**Pole-mounted, oil-filled distribution transformer with its pole bracket**

**Who needs it**
- Rural network companies that feed a few farms and houses from a single-phase 10 kV line, on poles already standing.

**What it must do**
- 50 kVA at 50 Hz; 10 kV in, 240-0-240 V out.
- Correct the line voltage by ±5% in steps of 2.5%, by hand, dead, with the tank shut.
- Lose at most 150 W idle and a further 800 W at full load.
- Keep the top oil within 45 K of the air.
- Withstand 75 kV impulse and 35 kV for a minute. High-voltage terminals: 120 mm clear in air, 240 mm creepage.
- Need nothing topped up or renewed. On the pole, a crew can read oil level, temperature and whether pressure was ever let out, and can take an oil sample.
- Let the neutral's earth be opened from outside for testing.

**Limits**
- Without bracket and cables: 1,050 x 700 x 1,200 mm high. With oil and bracket: 600 kg.
- Outdoors, -25 to +40 °C.
- Lorry transport: 1 g sideways.
- The low-voltage overhead terminal takes 1,000 N sideways.

**What it fits**
- Round concrete pole, 262 mm across at the foot of a free length of 1,850 mm, tapering 1 in 75.
- Standard bushing seats: hole 74 mm with four M10 on 123 mm for high voltage, hole 28 mm for low voltage.
- 50 mm² overhead jumpers. One low-voltage live leaves by jumper, the other by 70 mm² cable down the pole.
- A unit can be exchanged while the bracket stays up.

**Business**
- 500 a year; middle of the market on price.
- Made by a tank welding and coil winding shop. Its deburring tumbler takes nothing over 300 mm long; longer edges are broken by hand.

# The design

**What the numbers ask for**

At 50 kVA the high-voltage side carries 5 A and each low-voltage half 104 A. At full load, losses of nearly 800 W must leave through the tank. The oil may reach 85 °C (40 + 45) and fall to -25 °C, so it swells by about 8% in a tank that nobody visits. On the pole, some 450 kg hangs well out to one side.

**A core without joints**

A stacked core opens, so finished coils can be slipped on, but its joints add loss and handwork. I choose a ring wound from 0.27 mm grain-oriented strip in six widths, with a nearly round section. Its gross section is 149 cm², about 143 net, so 5 V a turn gives 5 / (4.44 x 50 x 0.0143) = 1.57 T. The price is that coils must be wound in place: split pressboard formers are glued round each limb and spun by notches in their ends.

Each limb has 48 low-voltage turns in two layers, of three strips 7.5 x 2 (104 / 45 = 2.3 A/mm²). Outside them lie 1,050 turns of 1.7 mm wire at 2.2 A/mm². Each output half uses an inner layer on one limb and an outer layer on the other, so a load on one half still works both limbs. Between the windings are 8 mm of oil duct and 6 mm of paper. The high-voltage coils end 18 mm short of the others at both ends.

**Changing taps with the tank shut**

Links under a hatch would be cheaper, but would open the tank. Instead, a shaft through the cover turns a floating bronze ring, which nests between two of six contacts in the oil. Five positions give 1,900 to 2,100 turns in steps of 50. A sprung handle drops into a notch for each position, under a weather hood. Body, drive plate and handle are moulded in BMC, which gives thread, flats and bell in one insulating piece. The shaft is G10.

**Getting rid of 780 W**

A plain tank of this size has about 1.7 m² of wall and cover. That means 460 W/m², or some 46 K at 10 W/m²K before the top oil's extra, so it misses 45 K. Bolted-on radiators would add joints that can leak. Corrugated walls of 1.5 mm DC01 bring the surface to about 6 m², or 130 W/m². There are 15 fins on each long side and nine on the plain end. Our folder goes no closer than a 40 mm pitch, so nine is all that the end holds. Rods tie the fin tips.

**Sealed, with room to swell**

A breather needs its drying agent renewed, so the tank is sealed, with 120 litres of oil and 21 of nitrogen. From 40 to 85 °C the oil swells by about 4 litres. With a litre of give in the tank, the gas reaches (21/18) x (358/313) = 1.33 bar absolute. The relief valve therefore opens at 0.35 bar: its spring gives 4.2 N on a seal of about 120 mm². Frost pulls about as hard the other way. A 6 mm collar and ribs inside the pan hold the thin walls' edges.

The valve lifts a cap that jams on its stem and stays up as a signal. A float moves a flag behind a sight glass, a dial thermometer sits in a pocket, and a cone valve under the floor gives samples while the oil is warm.

**Terminals**

H1, H2 and the neutral each have the same large porcelain, although the neutral needs far less insulation. Two-part cast aluminium flanges clamp its shoulder and land on the cover, which limits the gasket's squeeze. A porcelain strays by about 10 mm in length as fired, so long stem threads take that up.

L2's cable runs down the pole, so it leaves through the end wall that faces the pole. A tube between two solid ribs takes the place of the middle fin there. The bushing goes in from outside after tanking, on a lead that is drawn out to meet it. The neutral is earthed through a slim bushing and an outside loop that can be unclamped.

**Standing off the pole**

Hanging the tank directly on the pole would need hangers that reach past 105 mm fins. A platform lets a crane set the unit down on four bolts. The load is 4.4 kN at 686 mm from the pole's axis, or 3.0 kN m. One 60 mm band would have to resist that with a couple of 50 kN on the concrete. A brace to a second band 325 mm lower brings the couple to about 9 kN.

The brace carries 3.03 / 0.343 = 8.8 kN, or 26 MPa on average where the bolt holes weaken its 45 x 45 x 5 angle. The folded 80 x 45 x 6 beams see about 29 MPa at the cross member, and its 50 x 50 x 4 box about 100 MPa, as the brace bends it both upward and sideways. A third band holds a lug under the tank's rim against tipping. A thin strap carries the earth connector and cable clips; it is no anchor for a tensioned line. A crew may well tension one on any eye or spool that it finds there, so the strap has neither; slack wire needs a hold on the line's own fittings.

**Making 500 a year**

This volume pays for few press tools, so most steel is laser cut and folded S235. The tank is painted and the bracket galvanised, both after welding. Small pieces are tumbled. Floor, rim, cover, feet, beams, brace and bands are too long for that, so their edges are brushed by hand. Gaskets are die cut from nitrile sheet, and terminals are turned from brass. Fasteners, O-rings, lugs, gauges and the float are bought.

**Order of assembly**

Weld, leak-test and paint tank and cover. Wind the coils on the core, wedge and clamp them, and dry them under vacuum. Fit bushings and tap changer to the cover, hang the core from it and connect the leads. Lower this into the tank, where two pins guide the core's foot. Fit the side bushing, bolt up, fill and test. Put the platform and its brace on the pole first, then the unit, and last the band that ties its lug.

**Check against the brief**

- **Voltage and taps:** met; 10,000 x 48 / 2,000 = 240 V, and ±5% in five positions.
- **Losses:** to be tested. The 128 kg core should lose about 120 W. The windings work out at about 610 W, and leads bring that to some 660 W.
- **Top oil:** to be tested; about 30 K expected.
- **Insulation:** both voltage tests are to be done. Air clearance is met: L1's axis stands 165 mm from H2's, and their caps about 130 mm apart. With the axes 20 mm closer across the row, at 154 mm, the caps would be about 121 mm apart, and a porcelain fired 6 mm short above the cover, with the play in its seat, would bring that under 120. As it is, such a porcelain leaves 165 - 22 - 16 = 127 mm across, or 120 less some 7 of play, and about 25 in height, which makes 123 mm. Creepage is met: 150 mm of height and some 40 for each of three sheds make about 270, against 240.
- **Upkeep, readings, sample, neutral's earth:** met by the layout, except the sample; tightness over the years is to be tested. At 20 °C the gas stands at (21/22.8) x (293/313) = 0.86 bar absolute and 0.6 m of oil adds 0.05, so the opened valve draws in air. The cover needs a nitrogen inlet.
- **Size:** met; 951 x 634 x 1,050 mm over terminals, tabs and rods, of 1,050 x 700 x 1,200 allowed.
- **Mass:** about 490 kg estimated, to be weighed.
- **Temperature range:** to be tested. The fins' roots may take a small local set at both pressure extremes, so the first tank gets a pressure cycle test. Their strain and fatigue life must be worked out first; if they fall short, the walls need thicker sheet.
- **Transport:** to be tested. A locating pin sees about 45 MPa and the four M12 hangers about 110 MPa.
- **Terminal pull:** to be tested; at the cap's hexagon, 1,000 N x 100 mm gives 11 MPa in L1's porcelain, and at the mouth of its clamp, with an arm of 210 mm, about 22 MPa. Its stem must keep the base clamped, which takes some 8 kN (1,000 N x 238 / 29 mm); the torque for that is still to be worked out. Glazed porcelain may break at about 60 MPa, so L1's is 46 mm across between its sheds; at the 36 mm of the other small ones, a pull at the clamp would give 47 MPa.
- **Pole:** the fit is met; the bands are bent to radii of 130.2, 128 and 123 mm, each for its own height on the taper, so the heights can't be changed freely. Grip is to be proved by a slip test.
- **Bushing seats and conductors:** met for H1 and H2 (74 mm, four M10 on 123), L1 and L2 (28 mm), and by bores of 9.2 mm for 50 mm² and 14.5 for 70. Missed for the neutral, a low-voltage terminal on a 74 mm seat: it needs a 28 mm one, or the buyer's consent, still to be asked.
- **Exchange:** met; four foot bolts, one tie bolt and the cables.
- **Tumbler limit:** met for the long pieces that are brushed by hand. The yoke clamps, pan ribs and fin rods, all over 300 mm, need the same, but their edges aren't broken in the model yet.
- **Price:** not costed. The large neutral bushing and the moulds are the first places to save.

The side bushing's creep path is only about 14 mm, as it is kept short. Whether that is enough in rain and dirt stays open until a wet test; if not, it needs a longer porcelain with a shed.

design.py (build123d, millimetres) builds the pieces and their assembly, and ends with product, the parts list, where each made piece names the folder of its shop programs. Its other words: bodies: what moves as one, the first standing still; joins: how the copies of a body hold; joints: a tree, each at 0 in the pose drawn; after: joints that move first; holds_by: the pair that keeps a setting, or hand, or load; loose: taken away before the rest moves; stops: copies that meet at the end of a range; followers: pushed along until they touch; springs: their two ends; cables: drawn only; order: each copy with the way it comes from, and how far; show: about six seconds of the product at work; stands: false if it is held, hung or bolted down; mounted: what a wall, door or bench holds; comes_out: pulls right out; yearly: how many are made in a year; spec: the ratings, loads, sizes and flows of such a product; drives: what moves each axis; tools: tool points with their payload; harnesses: wires and cables with their ends, holds and runs, cut to length; fills: oil, gas, sand, potting or vacuum in a vessel, not drawn. Part 1 of 5:

FILE: design.py
"""Pole-mounted single-phase oil transformer, 50 kVA, 10 kV to 240-0-240 V, on its bracket."""

from math import ceil, copysign, cos, radians, sin, sqrt, tan

from build123d import *


# ---------------------------------------------------------------- Standard parts
HEX_AF = {5: 8, 6: 10, 8: 13, 10: 16, 12: 18, 16: 24}
HEAD_H = {5: 3.5, 6: 4, 8: 5.3, 10: 6.4, 12: 7.5, 16: 10}
NUT_H = {5: 4.7, 6: 5.2, 8: 6.8, 10: 8.4, 12: 10.8, 16: 14.8}
THIN_NUT_H, PINCH_NUT_H, POST_NUT_H = 6, 4, 3
WASHER_D = {6: (6.4, 12), 8: (8.4, 16), 10: (10.5, 20), 12: (13, 24), 16: (17, 30)}
WASHER_T = {6: 1.6, 8: 1.6, 10: 2, 12: 2.5, 16: 3}
PAN_HEAD = {3: (5.6, 2.4), 4: (8, 3.1)}
CLEAR = {3: 3.4, 4: 4.5, 6: 6.6, 8: 9, 10: 11, 12: 13.5, 16: 18}
PITCH = {5: 0.8, 6: 1, 8: 1.25, 10: 1.5, 12: 1.75}
FINE_PITCH, WIDE_PITCH = 1.5, 2
CONICAL_WASHER, LOCK_WASHER = (29, 13, 3), (20.5, 13, 1)  # DIN 6796 and DIN 6798 for M12, pressed flat
SMALL_LOCK_WASHER = (18, 10.5, 1)  # DIN 6798 for M10
COPPER_SEAL_T = 1.5  # DIN 7603
DRILL_POINT, JIG_POINT, DRAFT = 140, 118, 1
EDGE_BREAK = 0.25  # on cut edges that a hand meets
LUG, EARTH_LUG, SMALL_LUG, TAP_LUG = (3, 48, 14, 13, 22), (2, 38, 9, 13, 22), (1, 28, 5, 13, 22), (1, 19, 5, 5.3, 10)  # cable lugs: palm, length from the hole, barrel, hole, width
LUG_T, EARTH_LUG_T, SMALL_LUG_T, LUG_NECK = LUG[0], EARTH_LUG[0], SMALL_LUG[0], 5

# ---------------------------------------------------------------- Tank
TANK_L, TANK_W, TANK_Z = 640, 390, 600
PLATE_T, FLOOR_LIP, PAN_R, PAN_SEAM, CORNER_R = 4, 4, 10, 25, 16
FLOOR_TOP = TANK_Z + PLATE_T
PAN_H, WALL_H, COLLAR_H = 155, 470, 49
COLLAR_T = 6  # stiff enough to hold the fin walls' upper edge
WALL_Z = FLOOR_TOP + PAN_H
COLLAR_Z = WALL_Z + WALL_H
RIM_Z, RIM_T, RIM_W, RIM_R = COLLAR_Z + COLLAR_H, 8, 35, 6
WALL_T, FIN_T, FIN_PITCH, FIN_RIM = 1.5, 8, 40, 10
PAN_RIB_Z, PAN_RIB_T, LONG_RIB_W, END_RIB_W = WALL_Z - 15, 10, 40, 16  # flats inside the pan's top edge, on which the fin walls bear
LONG_RIB, END_RIB = (TANK_L - 2 * PAN_R, LONG_RIB_W, PAN_RIB_T), (TANK_W - 2 * (PLATE_T + LONG_RIB_W), END_RIB_W, PAN_RIB_T)
LONG_FINS, LONG_DEPTH = 15, 115
END_FINS, END_DEPTH = 9, 105
LONG_WALL, END_WALL = TANK_L - 2 * CORNER_R, TANK_W - 2 * CORNER_R
ENTRY_FINS = END_FINS // 2  # to each side of the entry
ENTRY_PANEL = END_WALL - (END_FINS - ENTRY_FINS) * FIN_PITCH
WALL_X, WALL_Y = TANK_L / 2 - WALL_T, TANK_W / 2 - WALL_T
TIP_X, TIP_Y = WALL_X + END_DEPTH, WALL_Y + LONG_DEPTH
FIN_Z0, FIN_Z1 = WALL_Z + FIN_RIM, COLLAR_Z - FIN_RIM
FIN_ROD_D, FIN_ROD_OVER = 8, 12
GUARD_REACH, GUARD_W, GUARD_R = END_DEPTH - WALL_T + FIN_ROD_D / 2, 348, 12
FIN_ROD_Z = (FIN_Z0 + FIN_ROD_D / 2, FIN_Z1 - FIN_ROD_D / 2)
FOOT_X, FOOT_L, FOOT_H, FOOT_W, FOOT_T = 233, 400, 80, 50, 5
FOOT_HOLE_X, FOOT_HOLE_Y = -5, 178
FOOT_LUG_W, FOOT_LUG_T, FOOT_LUG_DROP, FOOT_LUG_X = 38, 6, 34, -4
TIE_W, TIE_Z = 50, 1224
TIE_T, TIE_H, TIE_EYE_R, TIE_KNEE_X, TIE_BOLT_X = 12, 38, 24, 430, 470
SIGN, SIGN_Z, SIGN_HOLES = (192, 124, 1.5), 1034, (176, 106)
SIGN_RAIL_W, HOLDER_T = 16, 4
RATING, RATING_AT, RATING_HOLES = (128, 90, 1), (191, 667), (116, 78)
LABEL = (50, 40, 0.5)
FRONT_LABEL_AT, END_LABEL_AT = (-264, 972), (390, 1026)
EARTH_TAB_W, EARTH_TAB_T, EARTH_TAB_REACH, LOW_TAB_Z = 28, 5, 16, 1172
EARTH_PAD_D, EARTH_PAD_H, EARTH_PAD_AT = 30, 20, (165, 640)
DRAIN_AT, DRAIN_BOSS_D, DRAIN_BOSS_H, DRAIN_THREAD = (-104, -112), 36, 12, 20
DRAIN_Z = TANK_Z - DRAIN_BOSS_H - COPPER_SEAL_T
DRAIN_AF, DRAIN_L, DRAIN_STUD = 30, 49, 14
DRAIN_INLET, DRAIN_FLOOR, DRAIN_SEAT_R, DRAIN_TAPPED, DRAIN_GLAND_Z, DRAIN_RING_Z = 8, -6, 5.3, -16, (-38.5, -28), -32
DRAIN_TURNS, OUTLET_Z, OUTLET_THREAD, OUTLET_PITCH, PLUG_L, PLUG_SEAL = 3, -12, 10, 1, 8, (14, 10.2, 1)
SPINDLE_AF, SPINDLE_THREAD, SPINDLE_THREAD_Z, SPINDLE_NECK_D, SPINDLE_NECK_Z, SPINDLE_HEAD = 19, 16, (-29, -18), 9.4, (-49.5, -35.5), 6.5
STOP_SCREW_D = 6
STOP_SCREW_Z = SPINDLE_NECK_Z[1] - DRAIN_TURNS * FINE_PITCH - STOP_SCREW_D / 2

# ---------------------------------------------------------------- Cover
COVER_L, COVER_W, COVER_T = TANK_L + 2 * RIM_W, TANK_W + 2 * RIM_W, 6
GASKET_FREE, GASKET_GAP, STOP_D, LID_STOP_D = 8, 6, 16, 14
COVER_Z = RIM_Z + RIM_T + GASKET_GAP
DECK = COVER_Z + COVER_T
BOLT_X, BOLT_Y, BOLT_COLUMNS, BOLT_ROWS = 338, 213, 9, 6
COVER_BOLTS = [(BOLT_X * (2 * i / (BOLT_COLUMNS - 1) - 1), BOLT_Y * (2 * j / (BOLT_ROWS - 1) - 1))
               for i in range(BOLT_COLUMNS) for j in range(BOLT_ROWS) if i in (0, BOLT_COLUMNS - 1) or j in (0, BOLT_ROWS - 1)]
RIM_GRIP = COVER_T + GASKET_GAP + RIM_T
LINK_AT, LINK_W, LINK_T, LINK_BACK, LINK_LEG = (0, BOLT_Y), 24, 1.5, 20, 32
SEAL_FREE, SEAL_T = 3, 2.4  # flat nitrile seals, free and squeezed
LIFT_X, LIFT_R, LIFT_T, LIFT_EYE, LIFT_EYE_Z, LIFT_FLARE = 200, 32, 10, 30, 34, 30
HAND_AT, HAND_D, HAND_OD, HAND_PCD, HAND_RING_T, HAND_LID_T, HAND_BOLTS = (222, 102), 116, 168, 146, 12, 5, 6
FILLER_AT, FILLER_D, FILLER_BORE, FILLER_H, FILLER_THREAD_L, FILLER_CAP_T = (-255, 120), 48, 40, 96, 14, 12
SIGHT_Z, SIGHT_BOSS_D, SIGHT_FROM, SIGHT_TO, GAUGE_THREAD = 55, 26, 15, 32, 16
FILLER_AF = 55
POCKET_AT, POCKET_D, POCKET_DEPTH, POCKET_H = (-160, 125), 20, 150, 22
POCKET_HEAD_D, POCKET_TAPPED, POCKET_BORE, POCKET_FLOOR = 28, 7, 14, 8 - POCKET_DEPTH
DIAL_Z, DIAL_STEM, DIAL_TICKS, DIAL_SWEEP = 27, 160, 13, 270
HANGER_X, HANGER_BOSS_D, HANGER_BOSS_H, HANGER_L = 105, 26, 24, 215

# ---------------------------------------------------------------- Oil and its level gauge, heights from the cover's top
# A cushion of nitrogen under the cover takes the oil's swell. The tank is sealed with the oil at 40 C and at OIL_Z: full load then gives 0.18 bar,
# frost of -25 C 0.36 bar of vacuum, and the relief valve opens with all the oil at 85 C, after 8% of swell.
# Over that range the level goes from 22 under OIL_Z to 14 over it, and all bare HV metal lies below.
OIL_Z, OIL_LITRES, GAS_LITRES = -95, 120, 21
FLOAT_D, FLOAT_H, FLOAT_RISE, FLOAT_FALL = 50, 36, 20, 30
FLOAT_ROD_D, FLOAT_THREAD_L, FLAG_D, FLAG_H = 5, 10, 16, 30
GUIDE_THREAD, GUIDE_AF, GUIDE_HEAD, GUIDE_BORE = 12, 17, 46, 5.2
FILL_HOLES, FILL_HOLE_D, FILL_HOLE_R = 6, 7, 16
FLAG_Z = SIGHT_Z - FLAG_H / 2
GUIDE_TOP = FLAG_Z - FLOAT_FALL
FLOAT_TOP = -COVER_T - GUIDE_HEAD - FLOAT_RISE - NUT_H[FLOAT_ROD_D]

# ---------------------------------------------------------------- Bushings
BIG_X, BIG_Y, BIG_PITCH = -17, -135, 173
BIG_AT = [(BIG_X + k * BIG_PITCH, BIG_Y) for k in (-1, 0, 1)]  # earthed neutral N, then H1 and H2
BIG_HOLE, BIG_PCD, BIG_STUD_L = 74, 123, 35  # tank hole 12 kV / 250 A, four M10 studs
FLANGE_W, FLANGE_T, FLANGE_H, FLANGE_BORE = 112, 22, 54, 72
FLANGE_DRAFT, FLANGE_BORE_DRAFT, FLANGE_HOLE, FLANGE_RECESS, FLANGE_GAP, WELD_ROOM = 2, 4, 12, 97, 2, (16, 5)
BIG_GASKET_FREE, BIG_GASKET_T, SHOULDER_D, SHOULDER_H = 6, 4.8, 92, 10
BIG_SHANK, BIG_TAIL, BIG_H, BIG_BORE = 67, 132, 202, 15
BIG_SHEDS, BIG_SHED_D, BIG_CORE_D, BIG_NECK_D = (92, 126, 160), 93, 46, 36
MOUTH_D, FOOT_SEAT_D, SEAT_DEPTH = 26, 50, 2  # seats that trap the gaskets at both ends of a porcelain
PEG_D, PEG_L, PEG_OUT, PEG_R, PEG_TURN, PEG_NOTCH = 5, 12, 3.5, 15.5, 120, (6.5, 4)
STEM_D, STEM_BORE, STEM_IN_CAP, STEM_PAST = 12, 14, 14, 32  # M12 stems, 250 A
STEM_TAPPED, STEM_THREADS = STEM_IN_CAP + 3, (STEM_IN_CAP + 2, STEM_PAST + 6)
BIG_STEM_PAST, NEUTRAL_STEM_PAST, BIG_THREAD_IN = 36, 44, 12  # tails and threads take up the 3% by which a large porcelain's length strays as fired
BIG_STEM_THREADS, NEUTRAL_STEM_THREADS = ((STEM_THREADS[0], past + BIG_THREAD_IN) for past in (BIG_STEM_PAST, NEUTRAL_STEM_PAST))
SMALL_HOLE, SMALL_SHANK, SMALL_PAST, SMALL_BASE_D = 28, 26, 8, 60  # tank hole 1 kV / 250 A
INNER_D, INNER_H, CUSHION_T = 44, 16, 1.5
SHOULDER_Z = BIG_GASKET_T + SHOULDER_H
FLANGE_LEDGE = SHOULDER_Z + CUSHION_T
LV_AT, LV_H, LV_SHEDS, LV_SHED_D, LV_CORE_D, LV_HEAD_D = (287, -34), 116, (48, 78), 56, 36, 48
L1_SHED_D, L1_CORE_D = 66, 46  # thicker than the other small porcelains, as the line pulls at it
SLIM_AT, SLIM_H, SLIM_SHED_Z = (-285, -150), 68, 50
SLIM_CAP_D, SLIM_CAP_H, SLIM_NECK_H, SLIM_AF, SLIM_HEX_Z, SLIM_STUD, SLIM_TAPPED = 28, 96, 24, 32, 48, 12.5, 20
SLIM_CLAMP, SLIM_CLAMP_BORE_Z, SLIM_CLAMP_FLOOR, SLIM_CLAMP_R, SLIM_CLAMP_EDGE = (40, 25, 32), 18, -17, 3, 2
POST_AT, POST_D, POST_H, POST_LEAN, POST_TURN = (-326, -184), 20, 150, 12, -145
ENTRY_Z, ENTRY_FLANGE_D, ENTRY_FLANGE_T, ENTRY_H = 1010, 90, 8, 25
ENTRY_X = TIP_X + 2 + ENTRY_FLANGE_T
ENTRY_PLATE, ENTRY_TUBE, ENTRY_LINER = (56, WALL_H, 3), (40, 34, 113), (33.9, 30, 118)
ENTRY_RIBS_Z = ((FIN_Z0, ENTRY_Z - ENTRY_TUBE[0] / 2), (ENTRY_Z + ENTRY_TUBE[0] / 2, FIN_Z1))  # the middle fin is two solid ribs
ENTRY_GASKET_FREE, ENTRY_GASKET_T, ENTRY_SHOULDER_H = 4, 3.2, 8
ENTRY_SHOULDER_Z = ENTRY_GASKET_T + ENTRY_SHOULDER_H
GLAND_D, GLAND_H, GLAND_BORE, GLAND_RECESS, GLAND_PCD = 88, 17, 44, 64, 76
SMALL_TAIL, ENTRY_TAIL = COVER_T + CUSHION_T + INNER_H, ENTRY_FLANGE_T + SMALL_PAST
TERMINAL_H, TERMINAL_STEM, TERMINAL_THREAD = 36, 66, 27
COUPLER_AF, COUPLER_L, COUPLER_FLOOR = 19, 42, 27
NEUTRAL_LINK_W, NEUTRAL_LINK_T, NEUTRAL_LINK_KNEE, NEUTRAL_LINK_END = 28, 2, 55, 15
CAP_AF, CAP_HEX_H, CAP_D, CAP_H, CAP_PIVOT, CAP_FACE = 38, 20, 32, 42, 31, 12
LV_CAP_AF, LV_CAP_H, LV_PIVOT, CAP_SEAT_D = 46, 60, 43, 20
BIG_RISE, LV_RISE = 12, 60  # how steeply the line clamps leave their caps
BIG_TURNS, LV_TURN = (-121, -97, -103), 15
CLAMP_FLOOR, CLAMP_NUT_Z, CLAMP_GRIP, CLAMP_L, CABLE_BORE = 40, (35, 57), 72, 76, 12
CONDUCTOR_BORE, ENTRY_BORE, CONNECTOR_BORE = 9.2, 14.5, 14.5  # for 50 mm2 stripped, 70 mm2 in its ferrule and 120 mm2 stripped
CLAMP_STUD, CLAMP_AF, CLAMP_WAIST_Z, CLAMP_THREAD, CLAMP_THREAD_Z, CLAMP_TIP = 15, 24, 13, 20, (29, 45), 61
CLAMP_SLIT, CLAMP_NUT_AF, CLAMP_CONE_Z = (2, CLAMP_TIP - CLAMP_THREAD_Z[1]), 30, 55
FINGER_D, FINGER_HEAD_Z, FINGER_TIP_D, FINGER_CONE = 13, CLAMP_CONE_Z, 14, 15
GROMMET, GROMMET_SEAT, GROMMET_IN = (17, 11.6, 13), 16, 9
GROMMET_Z = CLAMP_L - GROMMET_IN
ENTRY_GROMMET, ENTRY_SEAT, ENTRY_FLOOR, ENTRY_GROMMET_Z, SOCKET_DEPTH, WEEP_D = (25, 18, 9), 24, 4, 28, 36, 2.5
ENTRY_SCREWS, POST_SCREWS, BRANCH_SCREWS = ((-90, 11), (-30, 21)), ((-90, POST_H - 28), (-20, POST_H - 16)), ((90, 55), (90, 63))  # set screws: turn, height
PINCH_X = -11
BRANCH_D, BRANCH_TOP, BRANCH_BORE, BRANCH_FLOOR = 17, 68, 7, 48
CLAMP_TAPPED = CLAMP_STUD + 3

# ---------------------------------------------------------------- Core and coils
CORE_STEPS = ((136, 23), (124, 36), (108, 47), (88, 57), (64, 64), (40, 69))  # strip width, half build
CORE_W, CORE_HALF = CORE_STEPS[0][0], CORE_STEPS[-1][1]
LIMB_X, WINDOW_H, WINDOW_R = 140, 240, 15
BASE, BASE_GAP, PAD_T, CORE_PAD_W = (100, 242, 10), 5, 3, 60  # core and coils hang from the cover, clear of the floor
LOCATOR_Y, LOCATOR_D, LOCATOR_H, LOCATOR_SINK, BASE_BOLT_X = 56, 16, 32, 28, 30
BASE_TOP = FLOOR_TOP + BASE_GAP + BASE[2]
CORE_Z = BASE_TOP + PAD_T + 2 * CORE_HALF + WINDOW_H / 2
CORE_TOP = CORE_Z + WINDOW_H / 2 + 2 * CORE_HALF
FORMER_R, LV_R0, LV_R1, BARRIER_R, HV_R0, HV_R1 = 74, 77, 92, 100, 106, 131
COIL_H, HV_H, LV_LAYER = 200, 164, 7  # HV to LV: 14 straight across for the 35 kV test, 32 round the ends for the 75 kV impulse
EDGE_H = (COIL_H - HV_H) / 2
LEAD_OUT_D, LEAD_OUT_L, LEAD_OUT_R, LEAD_OUT_ANGLE, LEAD_WELL_D, LEAD_WELL_R = 14, 24, HV_R1 + 3, -63, 10, HV_R0 + 6
INNER_R, OUTER_R = LV_R0 + LV_LAYER / 2, LV_R1 - LV_LAYER / 2
LIMB_PACKER = (24, COIL_H, 5)
LV_TURNS, HV_TURNS = 48, 1050  # on each limb; the last 100 HV turns are tapped
TURN_VOLTS, HZ, LV_AMPS, HV_AMPS = 5, 50, 104, 5
STRIP_T, LV_STRIP, HV_WIRE = 0.27, (7.5, 2), 1.7
SPACERS, SPACER_W = 10, 6
END_RING_T, LEAD_ANGLE, LEAD_SLOT = 10, 20, 14
DUCT_R, OIL_HOLES, OIL_HOLE_D, OIL_HOLE_STEP = (LV_R1 + BARRIER_R) / 2, 11, 10, 12
CROSSOVER_ANGLE, CROSSOVER_DROP, LEAD_JOINT_Z = 54, 38, COIL_H / 2 + 2
FORMER_H, FORMER_NOTCH = COIL_H + 2 * END_RING_T, 14
FORMER_NOTCHES = (LEAD_ANGLE, CROSSOVER_ANGLE, 180 - CROSSOVER_ANGLE, 180 - LEAD_ANGLE)
YOKE_L, UPPER_YOKE_H, YOKE_W, YOKE_T = 584, 70, 50, 6
YOKE_Y = CORE_W / 2 + PAD_T
YOKE_FACE = 151  # from the coils' middle to the clamps
LOWER_YOKE_H = CORE_Z - YOKE_FACE - BASE_TOP
YOKES_DZ = (-YOKE_FACE - LOWER_YOKE_H / 2, YOKE_FACE + UPPER_YOKE_H / 2)
YOKE_TOP = CORE_Z + YOKE_FACE + UPPER_YOKE_H
YOKE_PAD = (320, UPPER_YOKE_H)
ROD_Y, TIE_ROD_X, TIE_ROD_L = 102, 274, 362
CROSS_ROD_X, CROSS_ROD_L = 202, 190
BLOCK = (40, 38, YOKE_FACE - COIL_H / 2 - END_RING_T)
BLOCK_X, BLOCK_Y, MID_BARRIER_W, MID_BARRIER_GAP = 30, ROD_Y, 240, 2
RAIL_L, RAIL_Y0, RAIL_Y1, RAIL_T = 250, 85, 170, 12
RAIL_HOLE, RAIL_HOLE_Y, RAIL_PITCH, RAIL_BOLT_X = 4, 155, 24, 63
RAILS_Z = (YOKE_TOP, YOKE_TOP - UPPER_YOKE_H + YOKE_T)
CLEAT, CLEAT_HOLES_Y, CLEAT_SPACER = (30, 244, 25), (-66, -48), (30, 30, 30)
CLEAT_Z = YOKE_TOP + RAIL_T + CLEAT_SPACER[2]
EARTH_STRAP, FRAME_EARTH_X = (30, 40, 2), 170
EARTH_HOLE, EARTH_HOLE_Y, EARTH_HOLE_Z = 7.5, -(EARTH_STRAP[1] + EARTH_LUG[2]) / 2, CLEAT_Z + CLEAT[2] / 2

# ---------------------------------------------------------------- Tap changer, heights from the cover's top
TAP_AT, TAP_STEP, TAP_CONTACTS = (0, 74), 30, 6
TAP_SWING = TAP_STEP * (TAP_CONTACTS - 2) / 2
TAP_ANGLES = [90 + TAP_STEP * (k - (TAP_CONTACTS - 1) / 2) for k in range(TAP_CONTACTS)]
TAP_TAILS = (60, 80, 88, 92, 100, 120)  # the ways in which the lugs point
NECK_D, NECK_FLAT, NECK_REAR_FLAT, NECK_TOP, NECK_SHOULDER_D, SHAFT_LEAD_IN = 30, 13.5, 14, 20, 36, (17.4, 4)
TAP_ROOF, BEARING_Z, BEARING_D, TAP_FLANGE_Z, TAP_FLANGE_T, TAP_FLANGE_D = -14, -54, 26, -140, 8, 120
CONTACT_R, CONTACT_D, CONTACT_H, CONTACT_STUD, CONTACT_TAPPED, CONTACT_HOLE = 48, 12, 22, 17, -11, 6.2
RING_D, RING_BORE, RING_H, RING_GROOVE = 27, 23, 10, 0.9
RING_Y = CONTACT_R * cos(radians(TAP_STEP / 2)) - sqrt(((RING_D + CONTACT_D) / 2) ** 2 - (CONTACT_R * sin(radians(TAP_STEP / 2))) ** 2)
RING_Z = TAP_FLANGE_Z - 1 - RING_H / 2
SOCKET_Y, SOCKET, SOCKET_BORE, SOCKET_FLOOR, WING_Y, WINGS = 39.5, (11, 18, 4), 7.1, 23.5, 28.5, (18.6, 3, 1)
PIN_D, CONTACT_PIN_D, CONTACT_PIN_BORE, PIN_HEAD_H, PIN_L = 4, 6.9, 5.5, 3, 17
PIN_TIP_Y = RING_Y + RING_BORE / 2 + RING_GROOVE
SHAFT_BORE, SHAFT_D, SHAFT_Z0, SHAFT_Z1 = 16, 15.9, TAP_FLANGE_Z - 15, 64
SHAFT_TAPPED, SHAFT_COLLAR, CORED_D = SHAFT_Z1 - 16, (20, 4), 15
SHAFT_RINGS_Z, CLIP_Z, CROSS_PINS_Z = (-4, 8), NECK_TOP + 0.1, (TAP_FLANGE_Z + 6, 40)
CUP_D, CUP_BORE, CUP_FLOOR, CUP_RIM, CUP_H, CUP_RING_Z = 70, 60, 3, 32, 37, 12
NOTCH_W, NOTCH_Z, HANDLE_LIFT, HANDLE_SEAT = 6, 26, 7, 46
HUB_R, DRIVE_HUB_R, DRIVE_TOP = 16, 14, CROSS_PINS_Z[0] + 7
CONTACT_SPRING, HANDLE_SPRING = (0.6, 5.2, 12, 25), (1.2, 20, 4, 32)  # wire, outside, active coils, free length
BREATHER_D, BREATHER_Z = 2.5, 5.5
HOOD_D, HOOD_H, HOOD_T, HOOD_BORE, HOOD_MOUTH, HOOD_POCKET = 76, 75, 2.5, 70.5, (72.5, 7), 30
HOOD_SHOULDER, HOOD_RIM_D, HOOD_RIM_T = SHAFT_Z1 + 1, 86, 5

# ---------------------------------------------------------------- Relief valve, heights from its seat on the filler cap
RELIEF_Z = DECK + FILLER_H + SEAL_T + FILLER_CAP_T + COPPER_SEAL_T
RELIEF_THREAD, RELIEF_PITCH, RELIEF_STUD = 13.157, 1.337, 12  # G1/4, ISO 228
RELIEF_RING_Z, RELIEF_HEAD_Z, RETAINER_Z, SIGNAL_Z, PULL_Z = 5.1, 8, 21, 26, 42
RELIEF_LIFT, SIGNAL_LIFT, SIGNAL_SKIRT, PULL_R, PULL_HOLE = 4, 12, 10, 12, 2.2
RELIEF_AF, RELIEF_INLET, RELIEF_BORE, RELIEF_CONE_Z = 24, 8, 19, 9.75
PLUNGER_D, SIGNAL_BORE, PLUNGER_END_D, PLUNGER_TAPER_Z = 3.8, 4, 4.08, (37, 41)
RETAINER_THREAD, RETAINER_PITCH, RETAINER_TAPPED = 20, 1, 17
RETAINER_BORE, VENTS, VENT_D, VENT_R, RELIEF_BAR = 4.2, 6, 4, 6.4, 0.35
RELIEF_SPRING = (0.6, 8, 5, 20.5)  # wire, outside, active coils, free length

# ---------------------------------------------------------------- Pole and bracket
POLE_X, POLE_D, POLE_H, POLE_TAPER, POLE_WALL = 686, 262, 1850, 75, 45  # the length that carries the bracket
BAND_W, BAND_T, BAND_BEND = 60, 6, 6
EAR_GAP, EAR_BOLT, EAR_END, PLATFORM_EAR_TURN = 10, 162, 186, 40
GUSSET_REACH, GUSSET_WRAP, GUSSET_TANGENT, GUSSET_DZ = 168, 38, 49, (BAND_W - BAND_T) / 2
BEAM_H, BEAM_W, BEAM_T, BEAM_X0, BEAM_X1 = 80, 45, 6, -272, 820
BEAM_TOP = TANK_Z - FOOT_H
BEAM_Z = BEAM_TOP - BEAM_H / 2
SEAT_L, SEAT_H, SEAT_T, SEAT_PITCH, STAY_LAP = 184, 54, 16, 124, 4  # the seats lie on the flat of the webs, between the bends
SEAT_HOLES = [(-SEAT_PITCH / 2, 0), (SEAT_PITCH / 2, 0)]
FRONT_SEAT_X, REAR_SEAT_X = BEAM_X1 - SEAT_L / 2, POLE_X
RIB_W, RIB_DZ = 80, 18
FRONT_WEB, REAR_WEB = -150, 200
FRONT_FOOT_Y, REAR_FOOT_Y = -FOOT_HOLE_Y - FRONT_WEB, FOOT_HOLE_Y - REAR_WEB - BEAM_T
SPARE_HOLES_X, SPARE_HOLE = (-140, 94), (26, 18)
BEAM_EARTHS_X = (130, 520)
CROSS_X, CROSS_W, CROSS_WALL, CROSS_END_H, CROSS_END_EDGE = 275, 50, 4, BEAM_H - 2 * BEAM_T - 2, 5
FRONT_BOLTS_X, REAR_BOLTS_X = ([*(seat + x for x, _ in SEAT_HOLES), CROSS_X] for seat in (FRONT_SEAT_X, REAR_SEAT_X))
CROSS_L = REAR_WEB - FRONT_WEB - 2 * SEAT_T
CROSS_VENT, CROSS_VENTS_Z = 12, (16, CROSS_L - 16)  # for the zinc bath and for rain
LOW_Z = 155  # the brace's foot and the ears of its bands
BRACE_TOP, BRACE_FOOT = (300, 420), (POLE_X - 184, LOW_Z)
BRACE_W, BRACE_T, BRACE_GAUGE, BRACE_END = 45, 5, 25, 24
BRACE_WAY = Vector(BRACE_TOP[0] - BRACE_FOOT[0], 0, BRACE_TOP[1] - BRACE_FOOT[1])
ARM_BOLT_X, ARM_HOLE_X, UPPER_EAR_TURN, UPPER_HOLE_TURN, UPPER_STUD_TURN = 535, -14, 90, -19, 5
DRAW_STUD_L, DRAW_STUD_OUT, DRAW_SLEEVE = 230, 165, (30, 18, 112)
TIE_SPACER = (*DRAW_SLEEVE[:2], (TIE_W - TIE_T) / 2)
STRAP_Z, STRAP_W, STRAP_T, STRAP_EAR_TURN, STRAP_STUDS = 768, 36, 2, 100, (-87, -28)
STRAP_GAP, STRAP_BOLT, STRAP_END, STRAP_BEND, BOND_STUD_L = 5, 141, 156, 3, 22
CLIP_TURNS, CLIP_REACH, CLIP_W, CLIP_T, SMALL_CLIP_BORE = (158, 128), 26, 20, 1.5, 11.6
SERVICE_TURN, SERVICE_Z, SERVICE = -6, 776, (16, 40, 50)
CONNECTOR_L, CONNECTOR_AF, CONNECTOR_RIBS = CLAMP_L, 27, (24, 44, 64)
CONNECTOR_GROMMET, CONNECTOR_SEAT, CONNECTOR_FLOOR, CONNECTOR_STUD = (23, 16.6, 13), 22, 16, 19
CONNECTOR_SCREWS, CONNECTOR_THROAT = [(30, z) for z in CONNECTOR_RIBS[:2]], (17, 49)  # the throat takes the insulation's end

# ---------------------------------------------------------------- Free lengths of the outside cables, from hold to hold
CUT_LENGTHS = {"Neutral jumper": [30, 684], "H1 jumper": [30, 335], "H2 jumper": [30, 414], "Arrester lead": [285], "L1 jumper": [30, 265], "L2 cable": [610, 720],
               "Earth down lead": [430], "Tank earth lead": [362], "Line earth wire": [410], "Platform earth wire": [140], "Pole earth cable": [54, 501], "Pole earth link": [315, 300]}


# ================================================================ Helpers
UP, DOWN, RIGHT, LEFT, FRONT, BACK = (0, 0, 1), (0, 0, -1), (1, 0, 0), (-1, 0, 0), (0, -1, 0), (0, 1, 0)
ON_BASE = (Align.CENTER, Align.CENTER, Align.MIN)
BOTH = (-1, 1)


def polar(r, angle, z=0):
    return Vector(r * cos(radians(angle)), r * sin(radians(angle)), z)


def aimed(turn, rise):
    return polar(cos(radians(rise)), turn, sin(radians(rise)))


def facing(point, way):
    """A place whose z points along way and whose x lies level."""
    across = Vector(UP).cross(Vector(way))
    return Location(Plane(point, x_dir=across if across.length > 1e-6 else RIGHT, z_dir=way))


def radial(turn, r, z):
    """A place whose z points away from the Z axis."""
    return facing(polar(r, turn, z), polar(1, turn))


def lift(z):
    return Pos(0, 0, z)


def under(z):
    """A place z lower, turned over."""
    return Pos(0, 0, -z) * Rot(180, 0, 0)


def pole_r(z):
    return round((POLE_D - z / POLE_TAPER) / 2, 1)


def half_section(points):
    """A section to revolve about Z, from corners (r, z) or (r, z, fillet radius)."""
    with BuildSketch(Plane.XZ) as section:
        with BuildLine():
            Polyline([p[:2] for p in points], close=True)
        make_face()
        for r, z, radius in (p for p in points if len(p) == 3):
            fillet(section.vertices().sort_by_distance((r, z, 0))[0], radius)
    return section.sketch


def turned(points):
    with BuildPart() as part:
        revolve(half_section(points), Axis.Z)
    return part.part


def ring(outside, bore, height):
    with BuildPart() as part:
        with BuildSketch():
            Circle(outside / 2)
            Circle(bore / 2, mode=Mode.SUBTRACT)
        extrude(amount=height)
    return part.part


def plate(size, holes=(), hole_d=0, corner=0):
    with BuildPart() as part:
        with BuildSketch() as outline:
            Rectangle(*size[:2])
            if corner:
                fillet(outline.vertices(), corner)
            if holes:
                with Locations(*holes):
                    Circle(hole_d / 2, mode=Mode.SUBTRACT)
        extrude(amount=size[2])
    return part.part


def brushed(blank, t, open_holes=()):
    """A piece t thick, too large to tumble: the cut edges of its outline and of the holes that stay open are brushed by hand before it is welded or coated."""
    with BuildPart() as part:
        add(blank)
        rims = [wire for face in part.faces() for wire in face.inner_wires()]
        in_holes = {edge for rim in rims for edge in rim.edges()}
        narrow = part.faces().filter_by(GeomType.PLANE).filter_by(lambda face: 2 * face.area / face.outer_wire().length < t)
        outline = narrow.filter_by(lambda face: in_holes.isdisjoint(face.edges())).edges()
        mouths = [edge for rim in rims for at in open_holes if (rim.bounding_box().center() - at).length < 2 * t for edge in rim.edges()]
        chamfer([*outline, *mouths], EDGE_BREAK)
    return part.part


def corners(spacing):
    return [(i * spacing[0] / 2, j * spacing[1] / 2) for i in BOTH for j in BOTH]


def hexagon(af, height, z=0):
    """A hexagon with both ends chamfered at 30 degrees."""
    point = af / sqrt(3) + 0.1
    drop = (point - af / 2) * tan(radians(30))
    with BuildPart() as part:
        with BuildSketch(Plane.XY.offset(z)):
            RegularPolygon(af / 2, 6, major_radius=False)
        extrude(amount=height)
        face = af / 2 - 0.1
        revolve(half_section([(0, z), (face, z), (point, z + drop), (point, z + height - drop), (face, z + height), (0, z + height)]), Axis.Z, mode=Mode.INTERSECT)
    return part.part


def folded_channel(height, width, t):
    """Section of a brake-folded channel: the web's back on the y axis, flanges toward +x."""
    with BuildSketch() as section:
        RectangleRounded(4 * width, height, 2 * t, align=(Align.MIN, Align.CENTER))
        offset(amount=-t, mode=Mode.SUBTRACT)
        Rectangle(2 * width, height, mode=Mode.INTERSECT)
    return section.sketch


def eye_plate(width, reach, hole, t):
    """A round-ended tab that stands on the origin, its hole along Y."""
    with BuildPart() as part:
        with BuildSketch(Plane.XZ):
            Rectangle(width, reach, align=(Align.CENTER, Align.MIN))
            with Locations((0, reach)):
                Circle(width / 2)
                Circle(hole / 2, mode=Mode.SUBTRACT)
        extrude(amount=t / 2, both=True)
    return part.part


def groove(r, root, z, width):
    return [(r, z - width / 2), (root, z - width / 2), (root, z + width / 2), (r, z + width / 2)]


def tap_drill(d, pitch):
    return round(d - pitch, 1)


def relief(pitch):
    """The width of the groove in which a thread ends."""
    return ceil(3.2 * pitch) / 2


def stud(d, pitch, shoulder, tip):
    """Corners of an outside thread, from the relief at its shoulder to the lead-in at its tip."""
    way, deep = copysign(1, tip - shoulder), round(0.7 * pitch, 1)
    start = shoulder + way * relief(pitch)
    return [(d / 2 - deep, shoulder), (d / 2 - deep, start), (d / 2, start), (d / 2, tip - way * deep), (d / 2 - deep, tip)]


def drilled(d, mouth, floor, point=DRILL_POINT):
    """Corners of a blind hole, from its mouth to the drill's point."""
    return [(d / 2, mouth), (d / 2, floor), (0, floor + copysign(d / 2 / tan(radians(point / 2)), floor - mouth))]


def tapped(d, mouth, floor, pitch=None, point=DRILL_POINT):
    """Corners of a blind thread, drilled two pitches deeper than it is tapped."""
    pitch = pitch or PITCH[d]
    return [(d / 2, mouth), (d / 2, floor), *drilled(tap_drill(d, pitch), floor, floor + copysign(2 * pitch, floor - mouth), point)]


def drawn_in(height, angle=DRAFT):
    """What the draft takes off a wall of that height."""
    return height * tan(radians(angle))


def coil_spring(size, length):
    wire, outer = size[:2]
    return ring(outer, outer - 2 * wire, length)


def boss(outside, bore, height, edge=0.5):
    with BuildPart() as part:
        Cylinder(outside / 2, height, align=ON_BASE)
        chamfer(part.edges().filter_by(GeomType.CIRCLE), edge)
        Hole(bore / 2)
    return part.part


# ================================================================ Standard and bought parts
def make_bolt(d, length):
    with BuildPart() as part:
        revolve(half_section([(0, 0), (0, -length), (d / 2 - 0.6, -length), (d / 2, 0.6 - length), (d / 2, 0)]), Axis.Z)
        add(hexagon(HEX_AF[d], HEAD_H[d]))
    return part.part


def make_nut(d, height=None):
    with BuildPart() as part:
        add(hexagon(HEX_AF[d], height or NUT_H[d]))
        Hole(d / 2)
    return part.part


def make_washer(d):
    return ring(WASHER_D[d][1], WASHER_D[d][0], WASHER_T[d])


def make_rod(d, length):
    return turned([(0, 0), (0, -length), (d / 2 - 0.6, -length), (d / 2, 0.6 - length), (d / 2, 0)])


def make_set_screw(d, length):
    with BuildPart() as part:
        add(make_rod(d, length))
        with BuildSketch():
            RegularPolygon(d / 4, 6, major_radius=False)
        extrude(amount=-d / 2, mode=Mode.SUBTRACT)
    return part.part


def make_screw(d, length):
    head, high = PAN_HEAD[d]
    with BuildPart() as part:
        revolve(half_section([(0, -length), (d / 2, -length), (d / 2, 0), (head / 2, 0), (head / 2, high, 0.55 * high), (0, high)]), Axis.Z)
        with BuildSketch(Plane.XY.offset(high)):
            Rectangle(d, d / 5)
            Rectangle(d / 5, d)
        extrude(amount=-0.6 * high, mode=Mode.SUBTRACT)
    return part.part


def make_o_ring(bore, cord):
    with BuildPart() as part:
        Torus((bore + cord) / 2, cord / 2)
    return part.part


def make_dowel(d, length):
    with BuildPart() as part:
        Cylinder(d / 2, length, align=ON_BASE)
        chamfer(part.edges().filter_by(GeomType.CIRCLE), 0.4)
    return part.part


def make_e_clip():
    with BuildPart() as part:
        add(ring(23, 12, 1.3))
        Box(12, 10.2, 1.3, align=(Align.MIN, Align.CENTER, Align.MIN), mode=Mode.SUBTRACT)
    return part.part


def lug_mouth(size):
    return facing((size[1], 0, size[2] / 2), RIGHT)


def make_cable_lug(size):
    """As crimped on its conductor."""
    palm, length, barrel, hole, width = size
    with BuildPart() as part:
        with BuildSketch():
            with Locations((LUG_NECK, 0)):
                SlotCenterToCenter(2 * LUG_NECK, width)
            Circle(hole / 2, mode=Mode.SUBTRACT)
        extrude(amount=palm)
        with BuildSketch(Plane(lug_mouth(size))):
            RegularPolygon(barrel / 2, 6, major_radius=False)
        extrude(amount=width / 2 + LUG_NECK - length)
    return part.part


def clip_eye(bore):
    return Pos(CLIP_REACH, 0, bore / 2 + CLIP_T) * Rot(90, 0, 0)


def make_cable_clip(bore):
    with BuildPart() as part:
        with Locations((CLIP_REACH, 0, 0)):
            Box(CLIP_REACH + CLIP_W / 2, CLIP_W, 2 * CLIP_T, align=(Align.MAX, Align.CENTER, Align.MIN))
        Hole(CLEAR[10] / 2)
        with Locations(clip_eye(bore)):
            Cylinder(bore / 2 + CLIP_T, CLIP_W)
            Hole(bore / 2)
    return part.part


def make_drain_plug():
    """DIN 910, M10 x 1."""
    with BuildPart() as part:
        add(make_rod(OUTLET_THREAD, PLUG_L))
        Cylinder(PLUG_SEAL[0] / 2, 3, align=ON_BASE)
        add(hexagon(10, 6, 3))
    return part.part


def make_sight_glass():
    with BuildPart() as part:
        add(hexagon(22, 8))
        with Locations(under(0)):
            Cylinder(GAUGE_THREAD / 2, 10, align=ON_BASE)
        with Locations(lift(8)):
            Hole(7, 1)
    return part.part


def make_thermometer():
    with BuildPart() as part:
        revolve(half_section([(0, -DIAL_STEM), (4, -DIAL_STEM), (4, -12), (GAUGE_THREAD / 2, -12), (GAUGE_THREAD / 2, 14), (31.5, 14, 2), (31.5, 28, 1), (29, 28), (29, DIAL_Z), (0, DIAL_Z)]), Axis.Z)
        add(hexagon(22, 9))
        with BuildSketch(Plane.XY.offset(DIAL_Z)), PolarLocations(24, DIAL_TICKS, 90 - DIAL_SWEEP / 2, DIAL_SWEEP, endpoint=True):
            Rectangle(6, 1)
        extrude(amount=-0.3, mode=Mode.SUBTRACT)
        with BuildSketch(Plane.XY.offset(DIAL_Z)):
            Circle(3.5)
            Polygon((6, -2), (6, 2), (-20, 0), align=None)
        extrude(amount=0.6)
    return part.part


def make_float():
    r = FLOAT_D / 2
    return turned([(0, -FLOAT_H), (r, -FLOAT_H, 4), (r, 0, 4), *drilled(FLOAT_ROD_D, 0, -FLOAT_THREAD_L - 2)])


def make_pole():
    foot, top = POLE_D / 2, (POLE_D - POLE_H / POLE_TAPER) / 2
    return turned([(foot - POLE_WALL, 0), (foot, 0), (top, POLE_H), (top - POLE_WALL, POLE_H)])


# ================================================================ Tank
def tank_floor_blank():
    return plate((TANK_L + 2 * FLOOR_LIP, TANK_W + 2 * FLOOR_LIP, PLATE_T), [DRAIN_AT], DRAIN_THREAD + 2, PAN_R)


def make_tank_floor():
    return brushed(tank_floor_blank(), PLATE_T)


def tank_band(height, t, radius, seam=TANK_W / 2):
    """Half of a plain band of the tank: one long side, seam of the right end, and the rest of the left one."""
    with BuildPart() as part:
        with BuildSketch():
            RectangleRounded(TANK_L, TANK_W, radius)
            offset(amount=-t, mode=Mode.SUBTRACT)
            with Locations([(s * TANK_L / 2, s * (seam - TANK_W / 2)) for s in BOTH]):
                Rectangle(TANK_L, TANK_W, align=(Align.CENTER, Align.MIN), mode=Mode.SUBTRACT)
        extrude(amount=height)
    return part.part


def make_pan_half():
    return tank_band(PAN_H, PLATE_T, PAN_R, PAN_SEAM)


def make_long_pan_rib():
    return plate(LONG_RIB)


def make_end_pan_rib():
    return plate(END_RIB)


def make_collar_half():
    return tank_band(COLLAR_H, COLLAR_T, CORNER_R)


def fin_wall(length, count, depth):
    """A corrugated wall, its oil side on y = 0 and its hollow fins toward +y."""
    high = WALL_H - 2 * FIN_RIM
    with BuildPart() as part:
        Box(length, WALL_T, WALL_H, align=(Align.CENTER, Align.MIN, Align.MIN))
        with Locations(lift(WALL_H / 2)), GridLocations(FIN_PITCH, 0, count, 1):
            Box(FIN_T, depth, high, align=(Align.CENTER, Align.MIN, Align.CENTER))
            Box(FIN_T - 2 * WALL_T, depth - WALL_T, high - 2 * WALL_T, align=(Align.CENTER, Align.MIN, Align.CENTER), mode=Mode.SUBTRACT)
    return part.part


def make_long_fin_wall():
    return fin_wall(LONG_WALL, LONG_FINS, LONG_DEPTH)


def make_end_fin_wall():
    return fin_wall(END_WALL, END_FINS, END_DEPTH)


def make_entry_fin_wall():
    return fin_wall(ENTRY_PANEL, ENTRY_FINS, END_DEPTH)


def make_corner_post():
    with BuildPart() as part:
        with BuildSketch():
            Circle(CORNER_R)
            Circle(CORNER_R - WALL_T, mode=Mode.SUBTRACT)
            Rectangle(CORNER_R, CORNER_R, align=Align.MIN, mode=Mode.INTERSECT)
        extrude(amount=WALL_H)
    return part.part


def fin_rod(count):
    with BuildPart() as part:
        Cylinder(FIN_ROD_D / 2, (count - 1) * FIN_PITCH + 2 * FIN_ROD_OVER)
    return part.part


def make_long_fin_rod():
    return fin_rod(LONG_FINS)


def make_end_fin_rod():
    return fin_rod(END_FINS)


def make_fin_guard():
    """Ties the end fins' lower tips, and turns in to the wall at both sides."""
    with BuildPart() as part:
        with BuildLine():
            FilletPolyline((0, -GUARD_W / 2), (GUARD_REACH, -GUARD_W / 2), (GUARD_REACH, GUARD_W / 2), (0, GUARD_W / 2), radius=GUARD_R)
        with BuildSketch(Plane.YZ), Locations((-GUARD_W / 2, 0)):
            Circle(FIN_ROD_D / 2)
        sweep()
    return part.part


def make_foot():
    with BuildPart() as part:
        with BuildSketch(Plane((FOOT_W / 2, 0, FOOT_H / 2), x_dir=LEFT, z_dir=BACK)):
            add(folded_channel(FOOT_H, FOOT_W, FOOT_T))
        extrude(amount=FOOT_L / 2, both=True)
        with Locations([(FOOT_HOLE_X, s * FOOT_HOLE_Y, 0) for s in BOTH]):
            Hole(CLEAR[16] / 2, FOOT_T)
    return brushed(part.part, FOOT_T)


def make_foot_lug():
    return eye_plate(FOOT_LUG_W, FOOT_LUG_DROP, CLEAR[16], FOOT_LUG_T)


def make_tie_lug():
    """Welded to the collar and under the rim, which takes the tie's pull; it reaches out over the fins. Its origin is the eye."""
    root, knee, top, r = TANK_L / 2 - TIE_BOLT_X, TIE_KNEE_X - TIE_BOLT_X, RIM_Z - TIE_Z, TIE_EYE_R
    with BuildPart() as part:
        with BuildSketch(Plane.XZ) as outline:
            Polygon((root, top), (root, top - TIE_H), (knee, 0), (-r / 2, -r), (r, -r), (r, r), (root + RIM_W, top), align=None)
            fillet(outline.vertices().filter_by_position(Axis.X, knee, r), r - TIE_T / 2)
            Circle(CLEAR[16] / 2, mode=Mode.SUBTRACT)
        extrude(amount=TIE_T / 2, both=True)
    return part.part


def make_entry_plate():
    """Tube, ribs and flange are welded to it on the bench; then the two fin walls are lapped on, and welded from the open oil side."""
    return plate(ENTRY_PLATE, [(0, ENTRY_Z - WALL_Z - WALL_H / 2)], ENTRY_TUBE[0])


def entry_rib(z0, z1):
    return plate((END_DEPTH, z1 - z0, FIN_T))


def make_lower_entry_rib():
    return entry_rib(*ENTRY_RIBS_Z[0])


def make_upper_entry_rib():
    return entry_rib(*ENTRY_RIBS_Z[1])


def make_entry_tube():
    return ring(*ENTRY_TUBE)


def make_entry_liner():
    return ring(*ENTRY_LINER)


GLAND_BOLTS = [tuple(polar(GLAND_PCD / 2, 45 + 90 * k))[:2] for k in range(4)]


def make_entry_flange():
    with BuildPart() as part:
        add(ring(ENTRY_FLANGE_D, SMALL_HOLE, ENTRY_FLANGE_T))
        with Locations(GLAND_BOLTS):
            Hole(3)
    return part.part


def make_sign_rail():
    return plate((SIGN[0], SIGN_RAIL_W, HOLDER_T), [(s * SIGN_HOLES[0] / 2, 0) for s in BOTH], 4)


def make_sign():
    return plate(SIGN, corners(SIGN_HOLES), CLEAR[4], 3)


def make_plate_holder():
    return plate((*RATING[:2], HOLDER_T), corners(RATING_HOLES), 3, 2)


def make_rating_plate():
    return plate(RATING, corners(RATING_HOLES), CLEAR[3], 2)


def make_label():
    return plate(LABEL, corner=2)


def make_earth_tab():
    return eye_plate(EARTH_TAB_W, EARTH_TAB_REACH, CLEAR[12], EARTH_TAB_T)


def make_earth_pad():
    return boss(EARTH_PAD_D, 12, EARTH_PAD_H)


def make_locator():
    return turned([(0, 0), (LOCATOR_D / 2, 0), (LOCATOR_D / 2, LOCATOR_H - 12), (3, LOCATOR_H), (0, LOCATOR_H)])


def make_drain_boss():
    return boss(DRAIN_BOSS_D, DRAIN_THREAD, DRAIN_BOSS_H)


OUTLET, STOP_SCREW = (radial(90, DRAIN_AF / 2, z) for z in (OUTLET_Z, STOP_SCREW_Z))

def make_drain_valve_body():
    """M20 x 1.5 into the boss; a cone seat, M16 x 1.5 for the spindle and a smooth bore for its seal. The side outlet takes a sealed plug, or a hose nipple for draining."""
    inlet, r, core = DRAIN_INLET / 2, SPINDLE_THREAD / 2, tap_drill(SPINDLE_THREAD, FINE_PITCH) / 2
    lip, gland = DRAIN_GLAND_Z
    with BuildPart() as part:
        revolve(half_section([(0, 0), *stud(DRAIN_THREAD, FINE_PITCH, 0, DRAIN_STUD), (0, DRAIN_STUD)]), Axis.Z)
        add(hexagon(DRAIN_AF, DRAIN_L, -DRAIN_L))
        revolve(half_section([(0, -DRAIN_L), (9.3, -DRAIN_L), (9.3, lip - 1.5), (8.5, lip), (8.5, gland), (r, gland), (r, DRAIN_TAPPED), (core, DRAIN_TAPPED), (core, DRAIN_FLOOR),
                              (DRAIN_SEAT_R, -DRAIN_SEAT_R), (inlet, -inlet), (inlet, DRAIN_STUD), (0, DRAIN_STUD)]), Axis.Z, mode=Mode.SUBTRACT)
        for place, d in ((OUTLET, OUTLET_THREAD), (STOP_SCREW, STOP_SCREW_D)):
            with Locations(place):
                Hole(d / 2, DRAIN_AF / 2)
    return part.part


def make_drain_spindle():
    """The stop screw stands in its neck, and ends its travel while the O-ring is still in its bore."""
    (shoulder, tip), (head, land), neck = SPINDLE_THREAD_Z, SPINDLE_NECK_Z, SPINDLE_NECK_D / 2
    with BuildPart() as part:
        revolve(half_section([(0, head), (neck, head), (neck, land), (8.45, land), *groove(8.45, 6.5, DRAIN_RING_Z, 3.2),
                              (8.45, shoulder), *stud(SPINDLE_THREAD, FINE_PITCH, shoulder, tip), (6, tip), (6, -6), (3, -3), (0, -3)]), Axis.Z)
        add(hexagon(SPINDLE_AF, SPINDLE_HEAD, head - SPINDLE_HEAD))
    return part.part


# ================================================================ Cover and its fittings
def bolted_frame(t, hole):
    with BuildPart() as part:
        add(plate((COVER_L, COVER_W, t), COVER_BOLTS, hole, RIM_R))
        with BuildSketch():
            RectangleRounded(TANK_L - 2 * PLATE_T, TANK_W - 2 * PLATE_T, CORNER_R - PLATE_T)
        extrude(amount=t, mode=Mode.SUBTRACT)
    return part.part


def rim_blank():
    return bolted_frame(RIM_T, CLEAR[10])


def make_rim():
    return brushed(rim_blank(), RIM_T)


def make_cover_gasket():
    return bolted_frame(GASKET_FREE, STOP_D)


def make_gasket_stop():
    return ring(STOP_D, CLEAR[10], GASKET_GAP)


def make_cover_link():
    """Bonds the cover to the tank across the gasket, under one cover bolt; its origin is on the bolt, midway between the legs."""
    with BuildPart() as part:
        with BuildSketch(Plane((0, LINK_BACK, 0), x_dir=FRONT, z_dir=LEFT)):
            add(folded_channel(RIM_GRIP + 2 * LINK_T, LINK_LEG, LINK_T))
        extrude(amount=LINK_W / 2, both=True)
        Hole(CLEAR[10] / 2)
    return part.part


def neck_hole():
    """The tap changer's neck passes here; the flat keeps it from turning."""
    with BuildSketch() as hole:
        Circle(NECK_D / 2 + 0.2)
        with Locations((0, -NECK_FLAT - 0.2)):
            Rectangle(NECK_D, NECK_D, align=(Align.CENTER, Align.MAX), mode=Mode.SUBTRACT)
    return hole.sketch


def cover_blank():
    with BuildPart() as part:
        add(plate((COVER_L, COVER_W, COVER_T), COVER_BOLTS, CLEAR[10], RIM_R))
        with BuildSketch():
            for places, d in ((BIG_AT, BIG_HOLE), ([LV_AT, SLIM_AT], SMALL_HOLE), ([HAND_AT], HAND_D), ([FILLER_AT], GUIDE_THREAD + 0.4), ([POCKET_AT], POCKET_D + 0.4)):
                with Locations(places):
                    Circle(d / 2)
            with Locations(FILLER_AT), PolarLocations(FILL_HOLE_R, FILL_HOLES):
                Circle(FILL_HOLE_D / 2)
            with Locations(TAP_AT):
                add(neck_hole())
        extrude(amount=COVER_T, mode=Mode.SUBTRACT)
    return part.part


def make_cover():
    return brushed(cover_blank(), COVER_T)


def make_lifting_lug():
    """Its flanks flare, to spread the sling's pull over the cover."""
    apex = LIFT_EYE_Z + LIFT_R / sin(radians(LIFT_FLARE))
    foot = apex * tan(radians(LIFT_FLARE))
    with BuildPart() as part:
        with BuildSketch(Plane.XZ) as outline:
            Polygon((-foot, 0), (foot, 0), (0, apex), align=None)
            fillet(outline.vertices().sort_by(Axis.Y)[-1], LIFT_R)
            Rectangle(2 * int(foot) - LIFT_T, 2 * apex, mode=Mode.INTERSECT)
            with Locations((0, LIFT_EYE_Z)):
                Circle(LIFT_EYE / 2, mode=Mode.SUBTRACT)
        extrude(amount=LIFT_T / 2, both=True)
    return part.part


def make_hanger_boss():
    return boss(HANGER_BOSS_D, 12, HANGER_BOSS_H)


def hand_hole_disc(t, hole, bore=0):
    with BuildPart() as part:
        with BuildSketch():
            Circle(HAND_OD / 2)
            if bore:
                Circle(bore / 2, mode=Mode.SUBTRACT)
            with PolarLocations(HAND_PCD / 2, HAND_BOLTS):
                Circle(hole / 2, mode=Mode.SUBTRACT)
        extrude(amount=t)
    return part.part


def make_hand_hole_ring():
    return hand_hole_disc(HAND_RING_T, 8, HAND_D)


def make_hand_hole_gasket():
    return hand_hole_disc(SEAL_FREE, LID_STOP_D, HAND_D)


def make_lid_stop():
    return ring(LID_STOP_D, CLEAR[8], SEAL_T)


def make_hand_hole_lid():
    return hand_hole_disc(HAND_LID_T, CLEAR[8])


def make_filler_pipe():
    with BuildPart() as part:
        Cylinder(FILLER_D / 2, FILLER_H, align=ON_BASE)
        chamfer(part.edges().sort_by(Axis.Z)[-1], 1.3)
        Hole(FILLER_BORE / 2)
        with Locations(facing((0, FILLER_D / 2, SIGHT_Z), BACK)):
            Hole(SIGHT_BOSS_D / 2, FILLER_D / 2)
    return part.part


def make_sight_boss():
    return boss(SIGHT_BOSS_D, GAUGE_THREAD, SIGHT_TO - SIGHT_FROM)
